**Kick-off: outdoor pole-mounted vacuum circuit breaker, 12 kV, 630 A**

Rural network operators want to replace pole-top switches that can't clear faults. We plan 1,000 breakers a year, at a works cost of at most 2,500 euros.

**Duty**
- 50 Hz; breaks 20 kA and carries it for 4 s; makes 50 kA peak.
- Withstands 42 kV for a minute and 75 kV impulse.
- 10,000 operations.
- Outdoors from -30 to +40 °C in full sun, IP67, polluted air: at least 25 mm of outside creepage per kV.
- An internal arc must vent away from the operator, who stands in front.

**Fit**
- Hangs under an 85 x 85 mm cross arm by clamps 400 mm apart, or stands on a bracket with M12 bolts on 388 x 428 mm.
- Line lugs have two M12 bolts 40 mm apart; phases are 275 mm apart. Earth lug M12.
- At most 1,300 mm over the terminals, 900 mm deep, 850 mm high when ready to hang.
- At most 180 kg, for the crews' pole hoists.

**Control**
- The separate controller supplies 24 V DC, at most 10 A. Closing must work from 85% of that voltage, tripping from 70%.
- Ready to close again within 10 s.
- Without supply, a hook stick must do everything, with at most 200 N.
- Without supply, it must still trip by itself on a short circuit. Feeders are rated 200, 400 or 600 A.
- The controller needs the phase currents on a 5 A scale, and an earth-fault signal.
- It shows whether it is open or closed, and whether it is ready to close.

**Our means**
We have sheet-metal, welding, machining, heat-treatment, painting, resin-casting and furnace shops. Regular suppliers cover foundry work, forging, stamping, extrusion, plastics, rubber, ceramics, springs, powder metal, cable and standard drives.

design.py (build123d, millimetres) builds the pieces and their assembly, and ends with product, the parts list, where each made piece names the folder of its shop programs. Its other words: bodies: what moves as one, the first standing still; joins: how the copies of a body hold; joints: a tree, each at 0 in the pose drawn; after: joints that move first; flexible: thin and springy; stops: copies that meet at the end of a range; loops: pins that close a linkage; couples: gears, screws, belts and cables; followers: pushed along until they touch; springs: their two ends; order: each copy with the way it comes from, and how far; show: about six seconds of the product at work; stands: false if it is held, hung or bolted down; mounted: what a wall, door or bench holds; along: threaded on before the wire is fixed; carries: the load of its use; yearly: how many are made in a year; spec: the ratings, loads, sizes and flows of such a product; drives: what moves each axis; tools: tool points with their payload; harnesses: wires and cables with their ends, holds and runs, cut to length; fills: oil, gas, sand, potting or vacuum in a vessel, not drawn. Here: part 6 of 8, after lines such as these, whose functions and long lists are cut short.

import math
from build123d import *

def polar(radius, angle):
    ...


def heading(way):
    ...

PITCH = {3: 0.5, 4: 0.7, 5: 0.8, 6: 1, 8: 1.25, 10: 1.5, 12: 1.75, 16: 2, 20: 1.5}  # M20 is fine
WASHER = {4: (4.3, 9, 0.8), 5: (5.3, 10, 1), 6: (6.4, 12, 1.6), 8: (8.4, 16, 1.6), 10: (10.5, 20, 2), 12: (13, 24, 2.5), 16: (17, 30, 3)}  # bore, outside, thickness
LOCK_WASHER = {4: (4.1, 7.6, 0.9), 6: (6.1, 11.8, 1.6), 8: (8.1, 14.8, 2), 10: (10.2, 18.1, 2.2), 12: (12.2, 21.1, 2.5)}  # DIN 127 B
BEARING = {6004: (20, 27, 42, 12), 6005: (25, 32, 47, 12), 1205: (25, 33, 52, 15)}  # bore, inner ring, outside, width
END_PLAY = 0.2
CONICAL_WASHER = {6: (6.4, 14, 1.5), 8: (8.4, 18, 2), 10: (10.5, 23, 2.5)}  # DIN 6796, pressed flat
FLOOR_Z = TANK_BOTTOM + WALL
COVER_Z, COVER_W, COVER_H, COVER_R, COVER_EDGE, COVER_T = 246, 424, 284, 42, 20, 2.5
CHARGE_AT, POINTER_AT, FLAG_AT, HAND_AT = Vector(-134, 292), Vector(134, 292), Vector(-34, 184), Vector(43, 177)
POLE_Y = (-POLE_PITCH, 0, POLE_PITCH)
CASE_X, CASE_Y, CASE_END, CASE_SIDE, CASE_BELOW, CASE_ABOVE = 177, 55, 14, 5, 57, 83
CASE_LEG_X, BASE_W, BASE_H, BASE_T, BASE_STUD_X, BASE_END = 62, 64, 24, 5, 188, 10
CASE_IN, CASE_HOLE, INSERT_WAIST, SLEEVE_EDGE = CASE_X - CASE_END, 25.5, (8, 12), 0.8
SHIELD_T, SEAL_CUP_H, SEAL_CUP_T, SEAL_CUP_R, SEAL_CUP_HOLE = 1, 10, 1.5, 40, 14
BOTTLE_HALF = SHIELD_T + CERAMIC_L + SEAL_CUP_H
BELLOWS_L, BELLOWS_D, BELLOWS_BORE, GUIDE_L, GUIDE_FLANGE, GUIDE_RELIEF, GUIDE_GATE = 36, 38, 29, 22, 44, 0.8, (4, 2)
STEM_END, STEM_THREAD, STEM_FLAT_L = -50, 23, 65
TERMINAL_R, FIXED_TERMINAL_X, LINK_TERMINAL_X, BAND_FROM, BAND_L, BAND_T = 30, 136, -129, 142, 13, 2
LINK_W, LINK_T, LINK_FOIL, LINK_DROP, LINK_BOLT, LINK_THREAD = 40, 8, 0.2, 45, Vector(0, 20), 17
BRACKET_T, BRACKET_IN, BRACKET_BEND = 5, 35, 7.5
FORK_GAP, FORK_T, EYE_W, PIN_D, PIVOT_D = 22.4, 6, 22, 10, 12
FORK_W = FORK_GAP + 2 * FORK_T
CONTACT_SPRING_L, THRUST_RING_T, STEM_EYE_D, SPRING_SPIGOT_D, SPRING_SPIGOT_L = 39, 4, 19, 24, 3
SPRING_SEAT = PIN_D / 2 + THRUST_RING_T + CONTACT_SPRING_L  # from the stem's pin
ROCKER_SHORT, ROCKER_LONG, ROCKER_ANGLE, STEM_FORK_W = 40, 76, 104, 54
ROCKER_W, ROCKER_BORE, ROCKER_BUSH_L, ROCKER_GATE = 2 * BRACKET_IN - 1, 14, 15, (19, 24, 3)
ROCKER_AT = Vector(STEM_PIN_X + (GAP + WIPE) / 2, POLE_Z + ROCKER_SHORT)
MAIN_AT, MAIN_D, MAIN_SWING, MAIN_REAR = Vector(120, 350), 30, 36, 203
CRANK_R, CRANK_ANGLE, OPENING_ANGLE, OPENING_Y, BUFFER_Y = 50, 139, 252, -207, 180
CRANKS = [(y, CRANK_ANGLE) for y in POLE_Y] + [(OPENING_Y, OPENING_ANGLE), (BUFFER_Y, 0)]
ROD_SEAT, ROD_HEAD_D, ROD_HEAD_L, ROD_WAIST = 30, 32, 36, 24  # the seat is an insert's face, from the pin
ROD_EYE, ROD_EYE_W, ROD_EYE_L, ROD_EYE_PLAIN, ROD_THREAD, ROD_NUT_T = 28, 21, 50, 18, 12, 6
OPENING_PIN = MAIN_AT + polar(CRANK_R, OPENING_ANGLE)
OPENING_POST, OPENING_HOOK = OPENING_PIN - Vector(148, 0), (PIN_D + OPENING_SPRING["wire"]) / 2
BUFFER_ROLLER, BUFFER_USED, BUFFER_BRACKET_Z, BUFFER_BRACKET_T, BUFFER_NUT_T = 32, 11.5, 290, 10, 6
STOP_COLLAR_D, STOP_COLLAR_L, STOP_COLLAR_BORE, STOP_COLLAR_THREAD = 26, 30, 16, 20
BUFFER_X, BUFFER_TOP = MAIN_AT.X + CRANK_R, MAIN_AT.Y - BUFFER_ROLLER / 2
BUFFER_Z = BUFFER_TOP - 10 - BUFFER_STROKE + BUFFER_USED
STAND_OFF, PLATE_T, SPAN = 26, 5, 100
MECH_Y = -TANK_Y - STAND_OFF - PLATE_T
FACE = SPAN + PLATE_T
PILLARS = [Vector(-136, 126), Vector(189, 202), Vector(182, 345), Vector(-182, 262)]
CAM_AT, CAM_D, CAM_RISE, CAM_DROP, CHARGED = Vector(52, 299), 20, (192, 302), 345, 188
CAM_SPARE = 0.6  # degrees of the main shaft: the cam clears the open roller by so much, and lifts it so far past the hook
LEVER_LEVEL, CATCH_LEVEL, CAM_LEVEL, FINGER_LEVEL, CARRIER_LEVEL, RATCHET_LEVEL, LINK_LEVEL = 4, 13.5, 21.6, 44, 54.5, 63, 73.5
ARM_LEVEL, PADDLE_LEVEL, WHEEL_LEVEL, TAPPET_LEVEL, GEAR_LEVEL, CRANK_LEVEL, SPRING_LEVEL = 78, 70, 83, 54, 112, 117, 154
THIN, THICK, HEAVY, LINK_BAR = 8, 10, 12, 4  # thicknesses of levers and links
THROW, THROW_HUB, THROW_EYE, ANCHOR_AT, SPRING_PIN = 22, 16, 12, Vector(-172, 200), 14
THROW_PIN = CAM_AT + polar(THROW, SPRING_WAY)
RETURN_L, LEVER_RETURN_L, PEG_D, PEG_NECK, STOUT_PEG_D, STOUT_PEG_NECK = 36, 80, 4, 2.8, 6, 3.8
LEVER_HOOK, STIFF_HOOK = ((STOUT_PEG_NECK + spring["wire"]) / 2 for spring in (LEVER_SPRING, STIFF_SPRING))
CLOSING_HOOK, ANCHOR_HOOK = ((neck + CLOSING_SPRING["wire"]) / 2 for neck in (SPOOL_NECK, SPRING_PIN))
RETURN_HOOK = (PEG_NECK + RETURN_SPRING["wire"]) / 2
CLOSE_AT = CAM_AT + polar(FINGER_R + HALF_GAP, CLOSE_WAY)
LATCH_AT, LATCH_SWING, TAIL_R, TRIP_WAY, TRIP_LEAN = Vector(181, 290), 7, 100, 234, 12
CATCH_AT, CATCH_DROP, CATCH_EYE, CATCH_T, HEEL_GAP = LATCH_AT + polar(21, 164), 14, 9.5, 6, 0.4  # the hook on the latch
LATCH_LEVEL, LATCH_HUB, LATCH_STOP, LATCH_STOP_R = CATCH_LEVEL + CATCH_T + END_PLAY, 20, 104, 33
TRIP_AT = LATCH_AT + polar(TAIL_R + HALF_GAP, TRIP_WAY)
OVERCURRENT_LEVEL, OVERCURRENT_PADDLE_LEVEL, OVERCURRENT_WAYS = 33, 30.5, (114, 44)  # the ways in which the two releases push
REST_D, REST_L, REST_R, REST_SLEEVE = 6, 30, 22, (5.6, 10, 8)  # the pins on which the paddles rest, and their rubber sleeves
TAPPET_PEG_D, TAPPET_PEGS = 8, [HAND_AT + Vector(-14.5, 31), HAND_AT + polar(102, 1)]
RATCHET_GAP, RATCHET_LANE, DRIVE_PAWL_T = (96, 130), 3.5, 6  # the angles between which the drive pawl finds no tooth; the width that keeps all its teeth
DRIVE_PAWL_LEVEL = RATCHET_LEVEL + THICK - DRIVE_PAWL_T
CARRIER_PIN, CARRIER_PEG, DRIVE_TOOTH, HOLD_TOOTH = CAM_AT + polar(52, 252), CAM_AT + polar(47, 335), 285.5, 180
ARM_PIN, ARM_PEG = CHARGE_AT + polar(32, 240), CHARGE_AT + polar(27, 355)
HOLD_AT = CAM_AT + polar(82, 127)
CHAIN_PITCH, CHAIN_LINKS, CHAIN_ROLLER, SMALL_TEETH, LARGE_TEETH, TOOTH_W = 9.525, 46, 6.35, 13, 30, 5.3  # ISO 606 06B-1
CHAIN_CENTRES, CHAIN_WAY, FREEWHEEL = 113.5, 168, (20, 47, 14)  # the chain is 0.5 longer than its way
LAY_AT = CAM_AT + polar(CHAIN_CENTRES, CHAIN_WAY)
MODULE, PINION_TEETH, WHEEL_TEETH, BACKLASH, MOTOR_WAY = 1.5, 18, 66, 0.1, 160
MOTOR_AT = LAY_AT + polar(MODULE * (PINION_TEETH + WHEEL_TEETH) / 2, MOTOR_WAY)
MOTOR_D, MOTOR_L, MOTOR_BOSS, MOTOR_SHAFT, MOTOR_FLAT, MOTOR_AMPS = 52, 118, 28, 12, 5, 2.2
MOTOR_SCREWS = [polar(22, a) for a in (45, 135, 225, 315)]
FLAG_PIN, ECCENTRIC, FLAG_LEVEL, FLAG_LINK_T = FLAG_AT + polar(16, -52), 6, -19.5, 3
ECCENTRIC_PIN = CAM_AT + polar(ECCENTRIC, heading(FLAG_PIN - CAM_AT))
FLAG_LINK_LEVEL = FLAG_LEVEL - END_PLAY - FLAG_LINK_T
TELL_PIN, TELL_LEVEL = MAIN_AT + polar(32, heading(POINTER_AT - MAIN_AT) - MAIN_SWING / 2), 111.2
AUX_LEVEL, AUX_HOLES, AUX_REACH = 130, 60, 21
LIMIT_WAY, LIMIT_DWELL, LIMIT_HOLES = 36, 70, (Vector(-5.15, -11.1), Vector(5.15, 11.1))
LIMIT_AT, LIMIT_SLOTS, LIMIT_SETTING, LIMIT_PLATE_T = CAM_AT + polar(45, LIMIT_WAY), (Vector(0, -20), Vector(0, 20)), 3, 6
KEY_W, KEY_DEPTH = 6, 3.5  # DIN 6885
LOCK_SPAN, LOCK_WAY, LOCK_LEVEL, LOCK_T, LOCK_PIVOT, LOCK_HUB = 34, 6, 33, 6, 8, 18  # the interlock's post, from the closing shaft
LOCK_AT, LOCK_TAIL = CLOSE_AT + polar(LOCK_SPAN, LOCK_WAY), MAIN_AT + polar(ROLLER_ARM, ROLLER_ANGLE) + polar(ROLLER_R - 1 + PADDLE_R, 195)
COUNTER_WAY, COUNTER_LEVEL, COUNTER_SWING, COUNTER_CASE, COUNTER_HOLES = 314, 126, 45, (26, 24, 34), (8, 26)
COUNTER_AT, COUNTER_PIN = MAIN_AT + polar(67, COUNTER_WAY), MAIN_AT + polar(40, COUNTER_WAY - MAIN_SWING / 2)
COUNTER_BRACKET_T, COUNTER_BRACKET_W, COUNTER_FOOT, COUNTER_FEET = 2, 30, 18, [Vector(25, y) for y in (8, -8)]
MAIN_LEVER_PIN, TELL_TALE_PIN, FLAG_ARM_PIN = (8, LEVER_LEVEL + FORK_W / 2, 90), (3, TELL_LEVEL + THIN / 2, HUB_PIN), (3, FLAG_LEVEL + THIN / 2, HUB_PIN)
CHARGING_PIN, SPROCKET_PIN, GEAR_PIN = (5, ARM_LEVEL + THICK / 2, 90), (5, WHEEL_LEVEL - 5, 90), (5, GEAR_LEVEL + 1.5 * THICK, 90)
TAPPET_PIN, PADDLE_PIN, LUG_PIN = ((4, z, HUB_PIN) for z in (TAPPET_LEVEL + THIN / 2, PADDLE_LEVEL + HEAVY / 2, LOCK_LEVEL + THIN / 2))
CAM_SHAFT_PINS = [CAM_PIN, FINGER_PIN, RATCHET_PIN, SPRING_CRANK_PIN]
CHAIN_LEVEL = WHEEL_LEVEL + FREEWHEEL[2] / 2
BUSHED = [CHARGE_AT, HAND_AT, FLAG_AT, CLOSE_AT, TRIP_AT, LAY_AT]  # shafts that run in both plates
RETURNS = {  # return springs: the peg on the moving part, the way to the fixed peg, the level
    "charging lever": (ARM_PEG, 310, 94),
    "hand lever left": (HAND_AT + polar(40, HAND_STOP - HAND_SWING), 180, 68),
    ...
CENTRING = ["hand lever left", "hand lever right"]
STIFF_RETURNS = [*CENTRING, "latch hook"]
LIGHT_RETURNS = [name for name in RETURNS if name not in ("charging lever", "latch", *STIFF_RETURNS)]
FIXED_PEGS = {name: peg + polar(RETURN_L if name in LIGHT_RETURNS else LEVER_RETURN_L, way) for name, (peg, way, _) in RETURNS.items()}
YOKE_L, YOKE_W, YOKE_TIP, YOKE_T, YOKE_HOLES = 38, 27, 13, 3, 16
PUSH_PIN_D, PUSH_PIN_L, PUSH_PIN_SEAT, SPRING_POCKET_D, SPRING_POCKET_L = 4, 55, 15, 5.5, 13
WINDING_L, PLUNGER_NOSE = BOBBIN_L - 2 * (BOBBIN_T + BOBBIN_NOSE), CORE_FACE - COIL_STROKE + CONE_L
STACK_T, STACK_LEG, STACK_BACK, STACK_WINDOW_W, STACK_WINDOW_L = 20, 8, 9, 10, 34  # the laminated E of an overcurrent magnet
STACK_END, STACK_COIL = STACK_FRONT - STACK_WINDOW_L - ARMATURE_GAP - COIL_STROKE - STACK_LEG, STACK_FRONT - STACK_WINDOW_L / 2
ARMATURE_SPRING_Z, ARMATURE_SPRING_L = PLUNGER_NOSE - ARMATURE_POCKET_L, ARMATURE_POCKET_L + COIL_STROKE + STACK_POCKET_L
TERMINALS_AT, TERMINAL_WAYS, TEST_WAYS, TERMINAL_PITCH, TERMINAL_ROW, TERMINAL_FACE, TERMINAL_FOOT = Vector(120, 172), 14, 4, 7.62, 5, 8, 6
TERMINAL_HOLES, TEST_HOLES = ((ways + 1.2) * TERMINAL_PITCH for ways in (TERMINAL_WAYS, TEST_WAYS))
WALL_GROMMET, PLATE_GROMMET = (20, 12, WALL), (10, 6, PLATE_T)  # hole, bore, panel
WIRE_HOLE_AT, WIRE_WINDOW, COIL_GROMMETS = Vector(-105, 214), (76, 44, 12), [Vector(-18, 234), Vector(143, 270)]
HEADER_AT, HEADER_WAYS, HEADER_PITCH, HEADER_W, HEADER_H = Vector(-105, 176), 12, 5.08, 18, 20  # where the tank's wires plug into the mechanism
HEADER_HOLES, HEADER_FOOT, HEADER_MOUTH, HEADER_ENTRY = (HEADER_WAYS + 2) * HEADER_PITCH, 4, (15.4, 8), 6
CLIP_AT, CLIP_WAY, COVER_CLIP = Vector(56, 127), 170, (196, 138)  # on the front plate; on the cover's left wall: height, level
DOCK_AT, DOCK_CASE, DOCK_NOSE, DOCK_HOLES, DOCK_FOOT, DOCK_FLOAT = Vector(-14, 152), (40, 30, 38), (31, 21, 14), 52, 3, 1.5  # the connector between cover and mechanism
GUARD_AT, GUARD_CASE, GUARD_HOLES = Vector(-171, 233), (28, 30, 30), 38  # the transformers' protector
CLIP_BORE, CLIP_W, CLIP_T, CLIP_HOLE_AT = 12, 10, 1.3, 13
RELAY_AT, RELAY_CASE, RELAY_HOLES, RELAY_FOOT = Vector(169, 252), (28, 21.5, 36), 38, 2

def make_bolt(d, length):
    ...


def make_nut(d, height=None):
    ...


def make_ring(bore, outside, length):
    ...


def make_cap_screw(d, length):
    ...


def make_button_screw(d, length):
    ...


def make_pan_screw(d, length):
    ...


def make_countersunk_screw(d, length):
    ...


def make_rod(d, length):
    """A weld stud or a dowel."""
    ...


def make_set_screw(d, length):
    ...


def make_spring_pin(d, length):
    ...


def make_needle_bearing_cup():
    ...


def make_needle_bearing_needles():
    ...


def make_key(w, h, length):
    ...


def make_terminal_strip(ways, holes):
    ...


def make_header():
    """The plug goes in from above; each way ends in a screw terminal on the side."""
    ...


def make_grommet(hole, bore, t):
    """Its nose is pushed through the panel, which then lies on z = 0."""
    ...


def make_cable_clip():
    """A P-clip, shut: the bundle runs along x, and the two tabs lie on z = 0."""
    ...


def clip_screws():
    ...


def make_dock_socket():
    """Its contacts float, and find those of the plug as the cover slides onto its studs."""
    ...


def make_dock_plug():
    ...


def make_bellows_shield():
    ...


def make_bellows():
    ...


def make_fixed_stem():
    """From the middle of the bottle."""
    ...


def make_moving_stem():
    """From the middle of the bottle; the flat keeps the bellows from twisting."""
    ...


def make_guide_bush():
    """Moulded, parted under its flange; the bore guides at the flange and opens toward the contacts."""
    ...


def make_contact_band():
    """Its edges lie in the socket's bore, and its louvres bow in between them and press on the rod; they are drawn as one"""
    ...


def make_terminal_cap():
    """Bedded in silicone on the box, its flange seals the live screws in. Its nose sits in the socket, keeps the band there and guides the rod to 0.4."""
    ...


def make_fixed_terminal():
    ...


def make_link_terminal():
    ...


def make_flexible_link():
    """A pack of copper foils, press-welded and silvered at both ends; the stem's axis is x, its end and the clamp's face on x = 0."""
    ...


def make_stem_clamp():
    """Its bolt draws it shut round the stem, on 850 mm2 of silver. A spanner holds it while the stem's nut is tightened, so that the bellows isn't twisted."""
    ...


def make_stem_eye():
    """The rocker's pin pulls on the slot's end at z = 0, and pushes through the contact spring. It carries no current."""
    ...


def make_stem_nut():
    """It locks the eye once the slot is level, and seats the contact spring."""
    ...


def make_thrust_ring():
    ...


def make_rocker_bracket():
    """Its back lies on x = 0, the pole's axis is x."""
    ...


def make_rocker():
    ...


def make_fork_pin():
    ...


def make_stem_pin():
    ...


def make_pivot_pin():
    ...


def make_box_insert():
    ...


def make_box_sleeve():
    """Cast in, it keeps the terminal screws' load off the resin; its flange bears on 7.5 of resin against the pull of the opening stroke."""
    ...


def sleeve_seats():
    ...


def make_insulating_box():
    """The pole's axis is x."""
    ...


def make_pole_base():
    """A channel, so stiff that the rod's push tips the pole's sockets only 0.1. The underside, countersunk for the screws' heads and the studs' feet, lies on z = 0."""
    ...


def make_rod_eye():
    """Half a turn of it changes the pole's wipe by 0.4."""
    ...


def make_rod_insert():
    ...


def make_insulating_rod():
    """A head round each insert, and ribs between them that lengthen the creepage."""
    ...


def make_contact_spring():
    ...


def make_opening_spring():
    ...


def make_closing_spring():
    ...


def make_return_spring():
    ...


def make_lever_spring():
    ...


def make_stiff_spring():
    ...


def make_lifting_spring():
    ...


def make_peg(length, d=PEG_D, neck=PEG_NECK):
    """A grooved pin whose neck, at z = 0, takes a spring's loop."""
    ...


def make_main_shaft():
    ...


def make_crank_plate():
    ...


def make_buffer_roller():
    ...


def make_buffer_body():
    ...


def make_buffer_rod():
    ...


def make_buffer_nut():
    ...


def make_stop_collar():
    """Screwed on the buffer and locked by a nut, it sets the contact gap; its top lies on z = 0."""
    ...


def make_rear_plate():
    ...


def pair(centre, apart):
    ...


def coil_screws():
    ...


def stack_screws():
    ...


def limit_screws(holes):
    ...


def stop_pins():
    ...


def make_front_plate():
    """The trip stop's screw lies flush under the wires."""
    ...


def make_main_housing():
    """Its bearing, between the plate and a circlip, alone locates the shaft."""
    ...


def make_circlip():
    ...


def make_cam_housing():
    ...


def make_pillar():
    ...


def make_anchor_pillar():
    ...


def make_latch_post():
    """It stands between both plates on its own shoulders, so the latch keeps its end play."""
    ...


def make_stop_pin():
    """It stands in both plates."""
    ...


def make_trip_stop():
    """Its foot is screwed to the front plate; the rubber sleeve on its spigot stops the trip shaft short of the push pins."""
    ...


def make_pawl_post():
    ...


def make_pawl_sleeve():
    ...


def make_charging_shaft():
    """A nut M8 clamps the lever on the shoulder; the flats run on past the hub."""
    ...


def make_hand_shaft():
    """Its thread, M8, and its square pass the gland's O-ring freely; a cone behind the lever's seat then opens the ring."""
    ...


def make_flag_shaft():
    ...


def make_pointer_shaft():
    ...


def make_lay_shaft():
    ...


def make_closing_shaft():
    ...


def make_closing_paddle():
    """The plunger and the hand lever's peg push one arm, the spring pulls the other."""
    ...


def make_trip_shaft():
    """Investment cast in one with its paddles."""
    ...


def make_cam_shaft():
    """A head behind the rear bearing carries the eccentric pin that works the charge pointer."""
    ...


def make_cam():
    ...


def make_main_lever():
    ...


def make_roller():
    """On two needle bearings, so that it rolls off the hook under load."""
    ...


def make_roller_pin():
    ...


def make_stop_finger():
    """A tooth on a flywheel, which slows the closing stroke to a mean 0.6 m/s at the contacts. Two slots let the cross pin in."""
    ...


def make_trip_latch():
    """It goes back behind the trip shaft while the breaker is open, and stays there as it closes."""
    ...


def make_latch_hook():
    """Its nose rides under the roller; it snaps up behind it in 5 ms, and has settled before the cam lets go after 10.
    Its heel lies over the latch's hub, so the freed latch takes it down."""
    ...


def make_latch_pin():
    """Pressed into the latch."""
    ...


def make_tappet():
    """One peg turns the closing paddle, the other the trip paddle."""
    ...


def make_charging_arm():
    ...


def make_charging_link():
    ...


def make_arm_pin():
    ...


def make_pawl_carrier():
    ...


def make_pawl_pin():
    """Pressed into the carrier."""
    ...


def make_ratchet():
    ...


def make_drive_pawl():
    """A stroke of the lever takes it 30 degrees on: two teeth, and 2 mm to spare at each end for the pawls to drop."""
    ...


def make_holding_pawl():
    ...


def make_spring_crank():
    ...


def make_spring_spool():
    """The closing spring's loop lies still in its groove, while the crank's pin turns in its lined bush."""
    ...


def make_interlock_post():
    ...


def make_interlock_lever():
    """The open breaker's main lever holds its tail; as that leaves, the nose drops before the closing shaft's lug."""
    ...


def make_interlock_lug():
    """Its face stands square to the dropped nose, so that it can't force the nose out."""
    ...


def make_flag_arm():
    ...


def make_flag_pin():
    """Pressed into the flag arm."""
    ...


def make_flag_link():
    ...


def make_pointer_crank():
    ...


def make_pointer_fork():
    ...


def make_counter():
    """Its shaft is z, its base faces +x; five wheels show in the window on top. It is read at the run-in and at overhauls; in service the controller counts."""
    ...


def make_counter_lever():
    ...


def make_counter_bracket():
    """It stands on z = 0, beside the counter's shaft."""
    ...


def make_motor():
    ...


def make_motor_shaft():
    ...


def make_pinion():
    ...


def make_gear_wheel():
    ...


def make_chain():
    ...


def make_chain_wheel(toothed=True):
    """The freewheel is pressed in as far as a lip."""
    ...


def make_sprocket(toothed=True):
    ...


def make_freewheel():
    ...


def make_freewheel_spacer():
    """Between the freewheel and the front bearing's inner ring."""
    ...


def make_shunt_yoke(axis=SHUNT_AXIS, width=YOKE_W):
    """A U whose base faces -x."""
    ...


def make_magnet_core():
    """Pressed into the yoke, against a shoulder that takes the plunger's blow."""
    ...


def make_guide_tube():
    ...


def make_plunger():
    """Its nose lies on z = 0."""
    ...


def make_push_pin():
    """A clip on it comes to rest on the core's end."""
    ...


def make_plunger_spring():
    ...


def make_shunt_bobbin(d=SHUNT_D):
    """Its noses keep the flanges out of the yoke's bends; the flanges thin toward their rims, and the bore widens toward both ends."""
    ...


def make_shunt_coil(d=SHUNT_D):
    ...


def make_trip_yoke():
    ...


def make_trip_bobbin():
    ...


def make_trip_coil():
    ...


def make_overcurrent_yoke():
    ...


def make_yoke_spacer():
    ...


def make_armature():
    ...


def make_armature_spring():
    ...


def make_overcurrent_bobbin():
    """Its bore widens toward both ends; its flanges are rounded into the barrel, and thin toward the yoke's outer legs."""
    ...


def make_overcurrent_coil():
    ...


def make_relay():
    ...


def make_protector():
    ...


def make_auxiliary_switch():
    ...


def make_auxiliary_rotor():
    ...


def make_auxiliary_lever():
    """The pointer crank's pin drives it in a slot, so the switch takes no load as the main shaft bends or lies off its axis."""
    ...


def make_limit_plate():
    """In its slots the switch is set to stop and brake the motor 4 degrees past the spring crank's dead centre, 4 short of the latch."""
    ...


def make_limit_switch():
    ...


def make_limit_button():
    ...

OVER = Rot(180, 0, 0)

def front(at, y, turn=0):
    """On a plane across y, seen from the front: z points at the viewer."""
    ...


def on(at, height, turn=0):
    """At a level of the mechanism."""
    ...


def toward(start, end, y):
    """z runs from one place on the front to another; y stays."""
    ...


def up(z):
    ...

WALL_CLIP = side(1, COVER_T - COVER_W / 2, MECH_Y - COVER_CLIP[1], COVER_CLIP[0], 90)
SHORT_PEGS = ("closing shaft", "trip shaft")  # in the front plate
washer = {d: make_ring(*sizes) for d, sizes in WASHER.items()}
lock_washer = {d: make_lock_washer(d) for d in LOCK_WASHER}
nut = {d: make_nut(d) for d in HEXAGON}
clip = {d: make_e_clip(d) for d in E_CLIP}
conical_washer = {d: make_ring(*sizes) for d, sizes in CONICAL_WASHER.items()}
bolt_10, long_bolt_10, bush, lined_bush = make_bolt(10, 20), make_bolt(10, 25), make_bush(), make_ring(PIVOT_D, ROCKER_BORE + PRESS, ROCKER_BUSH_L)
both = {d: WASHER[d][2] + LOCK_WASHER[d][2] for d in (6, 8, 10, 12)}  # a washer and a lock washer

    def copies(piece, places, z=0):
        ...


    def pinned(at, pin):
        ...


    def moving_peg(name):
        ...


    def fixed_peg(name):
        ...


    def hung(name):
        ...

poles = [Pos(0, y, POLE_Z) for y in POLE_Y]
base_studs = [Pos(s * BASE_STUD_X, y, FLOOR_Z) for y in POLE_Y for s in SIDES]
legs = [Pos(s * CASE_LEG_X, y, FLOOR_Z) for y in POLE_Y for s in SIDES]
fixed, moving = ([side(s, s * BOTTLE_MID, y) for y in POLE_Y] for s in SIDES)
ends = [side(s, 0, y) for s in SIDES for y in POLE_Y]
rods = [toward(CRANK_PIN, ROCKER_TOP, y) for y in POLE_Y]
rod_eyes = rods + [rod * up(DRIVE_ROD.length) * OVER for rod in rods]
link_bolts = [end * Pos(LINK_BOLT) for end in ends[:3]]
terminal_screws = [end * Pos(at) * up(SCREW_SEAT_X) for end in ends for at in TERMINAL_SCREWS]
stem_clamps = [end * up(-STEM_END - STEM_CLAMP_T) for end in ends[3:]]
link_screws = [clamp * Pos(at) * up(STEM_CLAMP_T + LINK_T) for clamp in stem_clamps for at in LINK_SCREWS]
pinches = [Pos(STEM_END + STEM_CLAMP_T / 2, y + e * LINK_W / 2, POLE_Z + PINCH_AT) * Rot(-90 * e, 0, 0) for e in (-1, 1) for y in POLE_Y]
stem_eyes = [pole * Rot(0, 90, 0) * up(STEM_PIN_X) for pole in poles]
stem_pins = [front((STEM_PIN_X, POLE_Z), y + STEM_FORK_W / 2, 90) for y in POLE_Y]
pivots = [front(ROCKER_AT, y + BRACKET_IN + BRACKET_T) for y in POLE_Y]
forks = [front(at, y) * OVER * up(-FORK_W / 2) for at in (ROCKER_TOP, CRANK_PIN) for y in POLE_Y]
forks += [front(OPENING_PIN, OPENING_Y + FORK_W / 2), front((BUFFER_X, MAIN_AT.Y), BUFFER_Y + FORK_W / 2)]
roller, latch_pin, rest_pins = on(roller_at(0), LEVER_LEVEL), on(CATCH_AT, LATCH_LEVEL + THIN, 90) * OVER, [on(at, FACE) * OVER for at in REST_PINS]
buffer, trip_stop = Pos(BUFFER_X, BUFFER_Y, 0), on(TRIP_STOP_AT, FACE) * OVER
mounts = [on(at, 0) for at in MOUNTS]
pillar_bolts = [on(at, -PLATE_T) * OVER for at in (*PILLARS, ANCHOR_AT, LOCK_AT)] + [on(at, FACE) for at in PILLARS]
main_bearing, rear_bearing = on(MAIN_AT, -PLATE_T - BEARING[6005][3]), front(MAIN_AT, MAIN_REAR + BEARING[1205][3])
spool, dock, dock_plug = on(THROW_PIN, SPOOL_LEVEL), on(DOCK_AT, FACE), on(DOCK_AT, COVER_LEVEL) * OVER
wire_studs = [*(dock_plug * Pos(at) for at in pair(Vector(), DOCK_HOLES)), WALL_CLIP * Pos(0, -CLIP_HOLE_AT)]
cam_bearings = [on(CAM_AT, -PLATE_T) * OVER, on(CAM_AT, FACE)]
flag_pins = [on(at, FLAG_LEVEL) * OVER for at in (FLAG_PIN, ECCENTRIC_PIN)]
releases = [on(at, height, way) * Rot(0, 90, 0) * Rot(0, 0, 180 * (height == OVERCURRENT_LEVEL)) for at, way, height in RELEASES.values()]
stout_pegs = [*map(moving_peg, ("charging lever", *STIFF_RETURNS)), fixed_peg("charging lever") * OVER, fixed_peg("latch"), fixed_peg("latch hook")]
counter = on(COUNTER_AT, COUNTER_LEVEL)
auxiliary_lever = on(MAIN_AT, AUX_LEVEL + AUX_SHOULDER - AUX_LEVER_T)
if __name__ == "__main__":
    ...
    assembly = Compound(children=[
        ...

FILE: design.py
        *copies(make_fixed_stem(), fixed),  # Fixed stem
        *copies(make_moving_stem(), moving),  # Moving stem
        *copies(make_bellows(), moving, BOTTLE_HALF - SEAL_CUP_T - BELLOWS_L),  # Bellows
        *copies(make_bellows_shield(), fixed, SEAL_CUP_T + BELLOWS_L - BOTTLE_HALF),  # Bellows shield
        *copies(make_guide_bush(), moving, BOTTLE_HALF),  # Guide bush
        *copies(make_fixed_terminal(), ends[3:], -CASE_IN),  # Fixed terminal
        *copies(make_link_terminal(), ends[:3], BRACKET_T - CASE_IN),  # Link terminal
        *copies(make_contact_band(), ends, BAND_FROM),  # Contact band
        *copies(conical_washer[6], terminal_screws),  # Terminal washer
        *copies(make_button_screw(6, 50), terminal_screws[:9], CONICAL_WASHER[6][2]),  # Long terminal screw
        *copies(make_button_screw(6, 30), terminal_screws[9:], CONICAL_WASHER[6][2]),  # Terminal screw
        *copies(make_terminal_cap(), ends, CASE_X),  # Terminal cap
        *copies(make_stem_clamp(), stem_clamps),  # Stem clamp
        *copies(conical_washer[8], pinches),  # Pinch washer
        *copies(make_bolt(8, 55), pinches[:3], CONICAL_WASHER[8][2]),  # Pinch bolt
        *copies(nut[8], pinches[3:], CONICAL_WASHER[8][2]),  # Pinch nut
        *copies(conical_washer[6], link_screws),  # Link screw washer
        *copies(make_cap_screw(6, 25), link_screws, CONICAL_WASHER[6][2]),  # Link screw
        *copies(make_flexible_link(), [pole * Pos(STEM_END, 0, 0) for pole in poles]),  # Flexible link
        *copies(conical_washer[10], link_bolts, LINK_TERMINAL_X + LINK_T),  # Link washer
        *copies(long_bolt_10, link_bolts, LINK_TERMINAL_X + LINK_T + CONICAL_WASHER[10][2]),  # Link bolt
        *copies(make_stem_eye(), stem_eyes),  # Stem eye
        *copies(make_stem_nut(), stem_eyes, SPRING_SEAT),  # Stem nut
        *copies(make_thrust_ring(), stem_eyes, PIN_D / 2),  # Thrust ring
        *copies(make_contact_spring(), stem_eyes, SPRING_SEAT - CONTACT_SPRING_L),  # Contact spring
        *copies(make_stem_pin(), stem_pins),  # Stem pin
        *copies(clip[PIN_D], stem_pins, STEM_FORK_W + END_PLAY),  # Stem clip
        *copies(make_rocker_bracket(), [pole * Pos(-CASE_IN, 0, 0) for pole in poles]),  # Rocker bracket
        *copies(make_rocker(), [front(ROCKER_AT, y) for y in POLE_Y]),  # Rocker
        *copies(lined_bush, [front(ROCKER_AT, y) * turn for y in POLE_Y for turn in (Rot(), OVER)], -ROCKER_W / 2),  # Rocker bush
        *copies(make_pivot_pin(), pivots),  # Pivot pin
        *copies(clip[PIVOT_D], pivots, 2 * (BRACKET_IN + BRACKET_T) + END_PLAY),  # Pivot clip
        *copies(make_insulating_box(), poles),  # Insulating box
        *copies(make_box_sleeve(), [pole * seat for pole in poles for seat in sleeve_seats()]),  # Box sleeve
        *copies(make_box_insert(), legs, BASE_T),  # Box insert
        *copies(make_pole_base(), [Pos(0, y, FLOOR_Z) * OVER for y in POLE_Y]),  # Pole base
        *copies(make_countersunk_screw(8, 16), [leg * OVER for leg in legs]),  # Base screw
        *copies(washer[8], base_studs, BASE_T),  # Pole washer
        *copies(lock_washer[8], base_studs, BASE_T + WASHER[8][2]),  # Pole lock washer
        *copies(nut[8], base_studs, BASE_T + both[8]),  # Pole nut
        *copies(make_insulating_rod(), rods),  # Insulating rod
        *copies(make_rod_eye(), rod_eyes),  # Rod eye
        *copies(make_rod_insert(), rod_eyes, ROD_SEAT),  # Rod insert
        *copies(make_nut(ROD_THREAD, ROD_NUT_T), rod_eyes, ROD_SEAT - ROD_NUT_T),  # Rod nut
        *copies(make_fork_pin(), forks),  # Fork pin
        *copies(clip[PIN_D], [fork * Rot(0, 0, 90) for fork in (*forks, roller)], FORK_W + END_PLAY),  # Fork clip

        on(MAIN_AT, 0) * make_main_shaft(),  # Main shaft-1
        *copies(make_crank_plate(), [front(MAIN_AT, y + e * (FORK_GAP + FORK_T) / 2, a) for y, a in CRANKS for e in (-1, 1)], -FORK_T / 2),  # Crank plate
        main_bearing * make_ring(*BEARING[6005][:2], BEARING[6005][3]),  # Main bearing inner-1
        main_bearing * make_ring(BEARING[6005][1] + 0.6, *BEARING[6005][2:]),  # Main bearing outer-1
        main_bearing * OVER * make_circlip(),  # Bearing circlip-1
        rear_bearing * make_ring(*BEARING[1205][:2], BEARING[1205][3]),  # Rear bearing inner-1
        rear_bearing * make_ring(BEARING[1205][1] + 0.6, *BEARING[1205][2:]),  # Rear bearing outer-1
        toward(OPENING_PIN, OPENING_POST, OPENING_Y) * up(-OPENING_HOOK) * make_opening_spring(),  # Opening spring-1
        front((BUFFER_X, MAIN_AT.Y), BUFFER_Y + EYE_W / 2) * make_buffer_roller(),  # Buffer roller-1
        buffer * up(BUFFER_Z) * make_buffer_body(),  # Buffer body-1
        buffer * up(BUFFER_Z - BUFFER_USED) * make_buffer_rod(),  # Buffer rod-1
        *copies(make_buffer_nut(), [buffer * up(z) for z in (BUFFER_BRACKET_Z, BUFFER_TOP - STOP_COLLAR_L - BUFFER_NUT_T)]),  # Buffer nut
        buffer * up(BUFFER_TOP) * make_stop_collar(),  # Stop collar-1

        on((0, COVER_Z), -PLATE_T) * make_rear_plate(),  # Rear plate-1
        on((0, COVER_Z), SPAN) * make_front_plate(),  # Front plate-1
        on(MAIN_AT, -PLATE_T) * OVER * make_main_housing(),  # Main housing-1
        *copies(make_cam_housing(), cam_bearings),  # Cam housing
        *copies(make_ring(BEARING[6004][0], BEARING[6004][1], BEARING[6004][3]), cam_bearings),  # Cam bearing inner
        *copies(make_ring(BEARING[6004][1] + 0.6, *BEARING[6004][2:]), cam_bearings),  # Cam bearing outer
        *copies(bush, [on(at, 0) for at in BUSHED]),  # Rear bush
        *copies(bush, [on(at, SPAN) * OVER for at in (*BUSHED, POINTER_AT)]),  # Front bush
        *copies(make_pillar(), [on(at, 0) for at in PILLARS]),  # Pillar
        on(ANCHOR_AT, 0) * make_anchor_pillar(),  # Anchor pillar-1
        *copies(lock_washer[8], pillar_bolts),  # Pillar lock washer
        *copies(make_bolt(8, 20), pillar_bolts, LOCK_WASHER[8][2]),  # Pillar bolt
        *copies(washer[10], mounts),  # Mount washer
        *copies(lock_washer[10], mounts, WASHER[10][2]),  # Mount lock washer
        *copies(long_bolt_10, mounts, both[10]),  # Mount bolt
        on(LATCH_AT, 0) * make_latch_post(),  # Latch post-1
        on(HOLD_AT, 0) * make_pawl_post(),  # Pawl post-1
        on(HOLD_AT, SPAN) * OVER * make_pawl_sleeve(),  # Pawl sleeve-1
        *copies(make_stop_pin(), [on(at, 0) for at in stop_pins()]),  # Stop pin
        on(MAIN_AT, LEVER_LEVEL) * make_main_lever(),  # Main lever-1
        roller * up((FORK_W - EYE_W) / 2) * make_roller(),  # Roller-1
        *copies(make_needle_bearing_cup(), [roller * up(FORK_W / 2) * turn for turn in (OVER, Rot())], 0.5),  # Needle bearing cup
        *copies(make_needle_bearing_needles(), [roller * up(FORK_W / 2) * turn for turn in (OVER, Rot())], 0.5),  # Needle bearing needles
        roller * make_roller_pin(),  # Roller pin-1
        on(LATCH_AT, LATCH_LEVEL) * make_trip_latch(),  # Trip latch-1
        on(CATCH_AT, CATCH_LEVEL) * make_latch_hook(),  # Latch hook-1
        latch_pin * make_latch_pin(),  # Latch pin-1
        latch_pin * up(THIN + CATCH_T + 2 * END_PLAY) * clip[PIN_D],  # Latch clip-1
        on(CAM_AT, 0) * make_cam_shaft(),  # Cam shaft-1
        on(CAM_AT, CAM_LEVEL) * make_cam(),  # Cam-1
        on(CAM_AT, FINGER_LEVEL) * make_stop_finger(),  # Stop finger-1
        on(CAM_AT, RATCHET_LEVEL) * make_ratchet(),  # Ratchet-1
        on(CAM_AT, CRANK_LEVEL) * make_spring_crank(),  # Spring crank-1
        spool * make_spring_spool(),  # Spring spool-1
        spool * lined_bush,  # Spool bush-1
        spool * up(ROCKER_BUSH_L + END_PLAY) * clip[PIVOT_D],  # Spool clip-1
        *copies(make_spring_pin(6, 30), [pinned(CAM_AT, pin) for pin in CAM_SHAFT_PINS]),  # Cam shaft pin
        toward(THROW_PIN, ANCHOR_AT, MECH_Y - SPRING_LEVEL) * up(-CLOSING_HOOK) * make_closing_spring(),  # Closing spring-1
        on(CAM_AT, CHAIN_LEVEL) * Pos(CAM_D / 2 - KEY_DEPTH, 0, 0) * make_key(KEY_W, KEY_W, FREEWHEEL[2]),  # Freewheel key-1
        on(CAM_AT, WHEEL_LEVEL) * make_freewheel(),  # Freewheel-1
        on(CAM_AT, WHEEL_LEVEL + FREEWHEEL[2]) * make_freewheel_spacer(),  # Freewheel spacer-1
        on(CAM_AT, CHAIN_LEVEL) * make_chain_wheel(),  # Chain wheel-1
        on(CAM_AT, CHAIN_LEVEL) * make_chain(),  # Chain-1
        on(LAY_AT, CHAIN_LEVEL) * make_sprocket(),  # Sprocket-1
        on(LAY_AT, 0) * make_lay_shaft(),  # Lay shaft-1
        on(LAY_AT, GEAR_LEVEL) * make_gear_wheel(),  # Gear wheel-1
        on(MOTOR_AT, GEAR_LEVEL) * make_pinion(),  # Pinion-1
        on(MOTOR_AT + Vector(0, MOTOR_FLAT + 6), GEAR_LEVEL + 1.5 * THICK) * Rot(-90, 0, 0) * make_set_screw(5, 6),  # Pinion screw-1
        on(MOTOR_AT, SPAN) * make_motor(),  # Motor-1
        on(MOTOR_AT, SPAN) * make_motor_shaft(),  # Motor shaft-1
        *copies(make_cap_screw(5, 12), [on(MOTOR_AT + p, FACE) for p in MOTOR_SCREWS]),  # Motor screw
        on(CHARGE_AT, 0) * make_charging_shaft(),  # Charging shaft-1
        on(CHARGE_AT, ARM_LEVEL) * make_charging_arm(),  # Charging arm-1
        on(ARM_PIN, ARM_LEVEL + THICK) * OVER * make_arm_pin(),  # Arm pin-1
        on(ARM_PIN, LINK_LEVEL, heading(CARRIER_PIN - ARM_PIN)) * make_charging_link(),  # Charging link-1
        on(CAM_AT, CARRIER_LEVEL) * make_pawl_carrier(),  # Pawl carrier-1
        on(CARRIER_PIN, CARRIER_LEVEL) * make_pawl_pin(),  # Pawl pin-1
        *copies(clip[8], [on(ARM_PIN, LINK_LEVEL) * OVER, on(CARRIER_PIN, LINK_LEVEL + LINK_BAR)], END_PLAY),  # Link clip
        on(CARRIER_PIN, RATCHET_LEVEL - END_PLAY) * make_ring(8.2, 14, THICK - DRIVE_PAWL_T),  # Pawl spacer-1
        on(CARRIER_PIN, DRIVE_PAWL_LEVEL) * make_drive_pawl(),  # Drive pawl-1
        on(HOLD_AT, RATCHET_LEVEL) * make_holding_pawl(),  # Holding pawl-1
        on(HAND_AT, 0) * make_hand_shaft(),  # Hand shaft-1
        on(HAND_AT, TAPPET_LEVEL) * make_tappet(),  # Tappet-1
        *copies(make_rod(TAPPET_PEG_D, 20), [on(at, TAPPET_LEVEL) for at in TAPPET_PEGS]),  # Tappet peg
        on(CLOSE_AT, 0) * make_closing_shaft(),  # Closing shaft-1
        on(CLOSE_AT, PADDLE_LEVEL) * make_closing_paddle(),  # Closing paddle-1
        on(TRIP_AT, 0, -TRIP_LEAN) * make_trip_shaft(),  # Trip shaft-1
        *copies(make_rod(REST_D, REST_L), rest_pins),  # Rest pin
        *copies(make_ring(*REST_SLEEVE), [*rest_pins, trip_stop], REST_L - REST_SLEEVE[2]),  # Rest sleeve
        trip_stop * up(PLATE_T) * make_trip_stop(),  # Trip stop-1
        trip_stop * OVER * make_countersunk_screw(6, 12),  # Trip stop screw-1
        on(LOCK_AT, 0) * make_interlock_post(),  # Interlock post-1
        on(LOCK_AT, LOCK_LEVEL) * make_interlock_lever(),  # Interlock lever-1
        on(LOCK_AT, LOCK_LEVEL + LOCK_T + END_PLAY, 90) * clip[LOCK_PIVOT],  # Interlock clip-1
        on(CLOSE_AT, LOCK_LEVEL) * make_interlock_lug(),  # Interlock lug-1
        releases[0] * make_shunt_yoke(),  # Shunt yoke-1
        releases[1] * make_trip_yoke(),  # Trip yoke-1
        *copies(make_overcurrent_yoke(), releases[2:]),  # Overcurrent yoke
        *copies(make_magnet_core(), releases[:2]),  # Magnet core
        *copies(make_guide_tube(), releases[:2], -YOKE_L / 2),  # Guide tube
        releases[0] * make_shunt_bobbin(),  # Shunt bobbin-1
        releases[1] * make_trip_bobbin(),  # Trip bobbin-1
        *copies(make_overcurrent_bobbin(), releases[2:], STACK_COIL),  # Overcurrent bobbin
        releases[0] * make_shunt_coil(),  # Shunt coil-1
        releases[1] * make_trip_coil(),  # Trip coil-1
        *copies(make_overcurrent_coil(), releases[2:], STACK_COIL),  # Overcurrent coil
        *copies(make_plunger(), releases[:2], PLUNGER_NOSE),  # Plunger
        *copies(make_armature(), releases[2:], PLUNGER_NOSE),  # Armature
        *copies(make_push_pin(), releases),  # Push pin
        *copies(make_plunger_spring(), releases[:2], PLUNGER_NOSE),  # Plunger spring
        *copies(make_armature_spring(), releases[2:], ARMATURE_SPRING_Z),  # Armature spring
        *copies(clip[PUSH_PIN_D], [place * Rot(0, 0, 180) for place in releases], YOKE_L / 2),  # Plunger clip
        *copies(make_pan_screw(3, 8), [on(at, FACE) for at in coil_screws()]),  # Yoke screw
        *copies(make_yoke_spacer(), [on(at, 0) for at in stack_screws()]),  # Yoke spacer
        *copies(make_pan_screw(4, 30), [on(at, OVERCURRENT_LEVEL + STACK_T / 2) for at in stack_screws()]),  # Long yoke screw
        on(FLAG_AT, 0) * make_flag_shaft(),  # Flag shaft-1
        on(FLAG_AT, FLAG_LEVEL) * make_flag_arm(),  # Flag arm-1
        flag_pins[0] * make_flag_pin(),  # Flag pin-1
        on(ECCENTRIC_PIN, FLAG_LINK_LEVEL, heading(FLAG_PIN - ECCENTRIC_PIN)) * make_flag_link(),  # Flag link-1
        *copies(clip[6], flag_pins, FLAG_LINK_T + 2 * END_PLAY),  # Flag clip
        on(POINTER_AT, 0) * make_pointer_shaft(),  # Pointer shaft-1
        on(POINTER_AT, TELL_LEVEL) * make_pointer_fork(),  # Pointer fork-1
        on(MAIN_AT, TELL_LEVEL) * make_pointer_crank(),  # Pointer crank-1
        *copies(make_rod(6, 20), [on(at, TELL_LEVEL) for at in (TELL_PIN, COUNTER_PIN)]),  # Pointer crank pin
        counter * make_counter(),  # Counter-1
        counter * make_counter_lever(),  # Counter lever-1
        on(COUNTER_AT, FACE) * make_counter_bracket(),  # Counter bracket-1
        *copies(make_pan_screw(3, 6), [counter * up(z) * Rot(0, 90, 0) for z in COUNTER_HOLES], COUNTER_CASE[0] / 2 + COUNTER_BRACKET_T),  # Counter screw
        *copies(make_pan_screw(4, 6), [on(COUNTER_AT + at, FACE) for at in COUNTER_FEET], COUNTER_BRACKET_T),  # Bracket screw
        pinned(MAIN_AT, MAIN_LEVER_PIN) * make_spring_pin(8, 40),  # Main lever pin-1
        *copies(make_spring_pin(5, 28), [pinned(CHARGE_AT, CHARGING_PIN), pinned(LAY_AT, SPROCKET_PIN), pinned(LAY_AT, GEAR_PIN)]),  # Drive pin
        *copies(make_spring_pin(4, 24), [pinned(HAND_AT, TAPPET_PIN), pinned(CLOSE_AT, PADDLE_PIN), pinned(CLOSE_AT, LUG_PIN)]),  # Release pin
        *copies(make_spring_pin(3, 24), [pinned(FLAG_AT, FLAG_ARM_PIN), pinned(POINTER_AT, TELL_TALE_PIN), pinned(MAIN_AT, TELL_TALE_PIN)]),  # Pointer pin

        *copies(make_return_spring(), map(hung, LIGHT_RETURNS), -RETURN_HOOK),  # Return spring
        hung("charging lever") * up(-STIFF_HOOK) * make_lifting_spring(),  # Lifting spring-1
        hung("latch") * up(-LEVER_HOOK) * make_lever_spring(),  # Lever spring-1
        *copies(make_stiff_spring(), map(hung, STIFF_RETURNS), -STIFF_HOOK),  # Stiff spring
        *copies(make_peg(16), [*map(moving_peg, LIGHT_RETURNS), *(fixed_peg(name) * OVER for name in SHORT_PEGS)]),  # Short peg
        *copies(make_peg(16, STOUT_PEG_D, STOUT_PEG_NECK), stout_pegs),  # Stout peg
        moving_peg("latch") * make_peg(25, STOUT_PEG_D, STOUT_PEG_NECK),  # Latch peg-1
        *copies(make_peg(40, STOUT_PEG_D, STOUT_PEG_NECK), [fixed_peg(name) * OVER for name in CENTRING]),  # Centring peg
        fixed_peg("interlock") * make_peg(40),  # Long peg-1
        fixed_peg("holding pawl") * OVER * make_peg(30),  # Pawl peg-1
        fixed_peg("drive pawl") * make_peg(25),  # Carrier peg-1
        on(MAIN_AT, AUX_LEVEL) * make_auxiliary_switch(),  # Auxiliary switch-1
        on(MAIN_AT, AUX_LEVEL) * make_auxiliary_rotor(),  # Auxiliary rotor-1
        auxiliary_lever * make_auxiliary_lever(),  # Auxiliary lever-1
        auxiliary_lever * OVER * washer[4],  # Rotor washer-1
        auxiliary_lever * OVER * up(WASHER[4][2]) * make_pan_screw(4, 8),  # Rotor screw-1
        *copies(make_ring(4.3, 8, AUX_LEVEL - FACE), [on(at, FACE) for at in pair(MAIN_AT, AUX_HOLES)]),  # Auxiliary spacer
        *copies(make_pan_screw(4, 35), [on(at, AUX_LEVEL + 3) for at in pair(MAIN_AT, AUX_HOLES)]),  # Auxiliary screw
        on(LIMIT_AT, CRANK_LEVEL, LIMIT_WAY) * make_limit_switch(),  # Limit switch-1
        on(LIMIT_AT, CRANK_LEVEL + 5.15, LIMIT_WAY) * Rot(0, -90, 0) * make_limit_button(),  # Limit button-1
        on(LIMIT_AT, FACE, LIMIT_WAY) * make_limit_plate(),  # Limit plate-1
        *copies(make_pan_screw(4, 10), [on(at, FACE) for at in limit_screws(LIMIT_SLOTS)], LIMIT_PLATE_T),  # Setting screw
        *copies(make_ring(3.2, 6, CRANK_LEVEL - FACE - LIMIT_PLATE_T), [on(at, FACE) for at in limit_screws(LIMIT_HOLES)], LIMIT_PLATE_T),  # Limit spacer
        *copies(make_pan_screw(3, 20), [on(at, CRANK_LEVEL + 10.3) for at in limit_screws(LIMIT_HOLES)]),  # Limit screw
        on(RELAY_AT, FACE) * make_relay(),  # Relay-1
        *copies(make_pan_screw(3, 6), [on(at, FACE) for at in pair(RELAY_AT, RELAY_HOLES)], RELAY_FOOT),  # Relay screw
        on(TERMINALS_AT, FACE) * make_terminal_strip(TERMINAL_WAYS, TERMINAL_HOLES),  # Terminal strip-1
        *copies(make_grommet(*PLATE_GROMMET), [on(at, SPAN) for at in COIL_GROMMETS]),  # Plate grommet
        *copies(make_pan_screw(4, 10), [on(at, FACE + TERMINAL_FOOT) for at in pair(TERMINALS_AT, TERMINAL_HOLES)]),  # Strip screw
        on(GUARD_AT, 0) * make_protector(),  # Protector-1
        *copies(make_pan_screw(3, 6), [on(at, 0) for at in pair(GUARD_AT, GUARD_HOLES)], RELAY_FOOT),  # Protector screw
        on(HEADER_AT, 0) * make_header(),  # Transformer header-1
        *copies(make_pan_screw(3, 8), [on(at, 0) for at in pair(HEADER_AT, HEADER_HOLES)], HEADER_FOOT),  # Header screw
        dock * make_dock_socket(),  # Dock socket-1
        *copies(make_pan_screw(4, 8), [dock * Pos(at) for at in pair(Vector(), DOCK_HOLES)], DOCK_FOOT),  # Dock screw
        dock_plug * make_dock_plug(),  # Dock plug-1
        *copies(make_rod(4, 8), wire_studs),  # Wiring stud
        *copies(nut[4], [place * up(t) for place, t in zip(wire_studs, (DOCK_FOOT, DOCK_FOOT, 2 * CLIP_T))]),  # Wiring nut
        *copies(make_cable_clip(), [on(CLIP_AT, FACE, CLIP_WAY), WALL_CLIP]),  # Cable clip
        *copies(make_pan_screw(4, 8), [on(at, FACE) for at in clip_screws()], 2 * CLIP_T),  # Clip screw
    ])


# ---- The product
UP, DOWN, FRONT, REAR, RIGHT, LEFT = (0, 0, 1), (0, 0, -1), (0, -1, 0), (0, 1, 0), (1, 0, 0), (-1, 0, 0)
GREY, RESIN, BRIGHT, ZINC, BLACK = "#9a9dab paint", "#676274 plastic", "stainless steel", "zinc steel", "blackened steel"
STAINLESS, MILD, SHAFTING, ALLOY, COPPER, EPOXY = "stainless steel 304", "mild steel S235", "steel C45", "alloy steel 42CrMo4", "copper ETP", "cast epoxy"
PHASES = list(zip((1, 2, 3), "ABC", POLE_Y))
MOTOR = "planetary gear motor 52 mm, 24 V, 30 W, 60 rpm, 5 N m"
COUNTER = "mechanical stroke counter, 5 digits, lever with spring return, 45 degrees"
BUFFER = "industrial shock absorber M20 x 1.5, stroke 12.5, 41 N m"
NEEDLES = "drawn cup needle bearing HK1010, 10 x 14 x 10"
CABLE_GLAND = "nickel-plated cable gland M20 x 1.5, IP68"
AUXILIARY, LIMIT = "rotary auxiliary switch, 3 NO + 2 NC, 250 V 10 A", "two-pole microswitch, size V3, two changeover contacts with solder tags, 250 V 10 A"
DOCK = "blind-mate docking connector, 16 poles, 250 V 16 A, floating 1.5"
ALIGNING = "self-aligning ball bearing 1205, 25 x 52 x 15"
PALMS = [f"{kind} conductor-{n}" for kind, count in (("Straight", 2), ("Angled", 4)) for n in range(1, count + 1)]
MAGNETS = [[f"{kind} {piece}-{n}" for piece in ("yoke", "bobbin", "coil")] for kind, n in (("Shunt", 1), ("Trip", 1), ("Overcurrent", 1), ("Overcurrent", 2))]
PLUNGERS = [[f"{piece}-{n}" for piece in (pole, plunger, f"{plunger} spring")] for pole, plunger in (("Magnet core", "Plunger"), ("Overcurrent yoke", "Armature")) for n in (1, 2)]
FRONT_PEGS = ["Centring peg-1", "Centring peg-2", "Short peg-6", "Short peg-7", "Pawl peg-1", "Stout peg-5"]
REAR_PEGS = ["Stout peg-6", "Stout peg-7", "Long peg-1"]
REDUCTION = WHEEL_TEETH / PINION_TEETH * LARGE_TEETH / SMALL_TEETH


def made(material, finish, *names, **more):
    return {name: {"folder": name.lower().replace(" ", "_"), "material": material, "finish": finish, **more} for name in names}


def bought(what, *names, **more):
    return {name: {"bought": what, **more} for name in names}


def thread(d, start, end, male=False, pitch=None, at=(0, 0)):
    x, y, *_ = at
    return {"male": male, "d": d, "pitch": pitch or PITCH[d], "from": [x, y, start], "to": [x, y, end]}


def stud(d, length, name):
    return bought(f"weld stud M{d} x {length}", name, material=STAINLESS, finish=BRIGHT, threads=[thread(d, 0, length, True)])


def each(name, last, first=1, step=1):
    return [f"{name}-{n}" for n in range(first, last + 1, step)]


def named(copies):
    return [c if c[-1].isdigit() or c[0] == "@" else f"{c}-1" for c in ([copies] if isinstance(copies, str) else copies)]


def joined(kind, copies, *others):
    return [[a, b, kind] for a in named(copies) for b in named(others)]


def put(copies, way=None, travel=60):
    return {"put": named(copies), **({"from": list(way), "travel": travel} if way else {})}


def led(copies, *moves):
    return {"put": named(copies), "path": [list(move) for move in moves]}


def formed(copies, how):
    return {"put": named(copies), "in_place": how}


def group(name, *steps):
    return {"group": name, "steps": list(steps)}


def point(at, y):
    return [at.X, y, at.Y]


def across(angle):
    return point(polar(1, angle), 0)


def hinge(name, at, height, base="frame", **more):
    """About y, at a level of the mechanism; positive is anticlockwise from the front."""
    return {"name": name, "type": "hinge", "on": base, "moves": name, "at": point(at, MECH_Y - height), "axis": FRONT, **more}


def slide(name, at, axis, travel, base="frame", **more):
    return {"name": name, "type": "slide", "on": base, "moves": name, "at": at, "axis": axis, "range": [0, travel], **more}


def follower(joint, way, *copies):
    return {"joint": joint, "between": named(copies), "toward": way}


def stop(joint, at, *copies):
    return {"joint": joint, "at": at, "between": named(copies)}


def returning(copy, name):
    peg, _, height = RETURNS[name]
    return {"copy": copy, "from": [name.removesuffix(" left").removesuffix(" right"), point(peg, MECH_Y - height)],
            "to": ["pawl carrier" if name == "drive pawl" else "frame", point(FIXED_PEGS[name], MECH_Y - height)]}


def cycle(start, closing, tripping, seconds):
    rest = ({**dict.fromkeys(closing, 0), "main shaft": MAIN_SWING}, tripping, {"latch": LATCH_SWING}, {"main shaft": 0}, {**dict.fromkeys(tripping, 0), "latch": 0})
    return [{"move": {"cam shaft": start + CHARGED - 1}, "seconds": 0.8}, {"move": closing, "seconds": seconds},
            {"move": {"cam shaft": start + 286, "main shaft": MAIN_SWING + CAM_SPARE}, "seconds": 0.3, "steady": True},
            {"move": {"cam shaft": start + 360}, "seconds": 0.15, "steady": True}, *({"move": move, "seconds": seconds} for move in rest)]


def pole_steps(n, phase):
    return group(
        f"pole {phase}",
        put(f"Moving stem-{n}"), *(put(f"{name}-{n + 3}", RIGHT) for name in ("Contact cup", "Contact support", "Contact")), put(f"Bellows shield-{n}", LEFT, 90),
        put(f"Bellows-{n}", LEFT, 90), group(f"moving end {phase}", put(f"End cap-{n + 3}"), put(f"End shield-{n + 3}", RIGHT)), put(f"@moving end {phase}", LEFT),
        put(f"Ceramic-{n + 3}", RIGHT, 90), put(f"Arc shield-{n + 3}", RIGHT), put(f"Arc shield-{n}", RIGHT), put(f"Ceramic-{n}", RIGHT),
        group(f"fixed end {phase}", put(f"Fixed stem-{n}"), put(f"End cap-{n}", LEFT, 80),
              group(f"getter {phase}", put(f"End shield-{n}"), put(f"Getter-{n}", LEFT)), put(f"@getter {phase}", LEFT, 80),
              *(put(f"{name}-{n}", LEFT) for name in ("Contact cup", "Contact support", "Contact"))),
        put(f"@fixed end {phase}", RIGHT, 90), put(f"Guide bush-{n}", LEFT),
        put(f"Stem clamp-{n}", LEFT), put(f"Pinch washer-{n}", FRONT), put(f"Pinch bolt-{n}", FRONT), put(f"Pinch washer-{n + 3}", REAR), put(f"Pinch nut-{n}", REAR),
        group(f"stem eye {phase}", put(f"Stem eye-{n}"), put(f"Stem nut-{n}", RIGHT)),
        put(f"@stem eye {phase}", LEFT), put(f"Contact spring-{n}", LEFT, 70), put(f"Thrust ring-{n}", LEFT),
        group(f"link {phase}", put(f"Link terminal-{n}"), put(f"Contact band-{n + 3}", LEFT), put(f"Flexible link-{n}", RIGHT),
              put(f"Link washer-{n}", RIGHT), put(f"Link bolt-{n}", RIGHT)),
        led(f"@link {phase}", (-20, 0, 0), (0, 0, -90)),
        *(led(f"{name}-{k}", (-27, 0, 0), (0, y, 0)) for name in ("Link screw washer", "Link screw") for k, y in ((2 * n - 1, -60), (2 * n, 60))),
        group(f"rocker {phase}", put(f"Rocker-{n}"), put(f"Rocker bush-{2 * n - 1}", REAR), put(f"Rocker bush-{2 * n}", FRONT)),
        put(f"@rocker {phase}", UP), put(f"Stem pin-{n}", REAR), put(f"Stem clip-{n}", DOWN),
        put(f"Rocker bracket-{n}", LEFT, 120), put(f"Pivot pin-{n}", REAR, 100), put(f"Pivot clip-{n}", LEFT),
        put(f"Fixed terminal-{n}", RIGHT), put(f"Contact band-{n}", RIGHT),
        group(f"box {phase}", put([*each("Box insert", 2 * n, 2 * n - 1), *each("Box sleeve", 6 * n, 6 * n - 5)]), put(f"Insulating box-{n}", UP), put(f"Pole base-{n}", DOWN),
              put(each("Base screw", 2 * n, 2 * n - 1), DOWN)),
        put(f"@box {phase}", DOWN, 160), put(each("Terminal washer", 3 * n, 3 * n - 2), RIGHT), put(each("Terminal washer", 3 * n + 9, 3 * n + 7), LEFT),
        put(each("Long terminal screw", 3 * n, 3 * n - 2), RIGHT), put(each("Terminal screw", 3 * n, 3 * n - 2), LEFT),
        put(f"Terminal cap-{n}", RIGHT), put(f"Terminal cap-{n + 3}", LEFT))
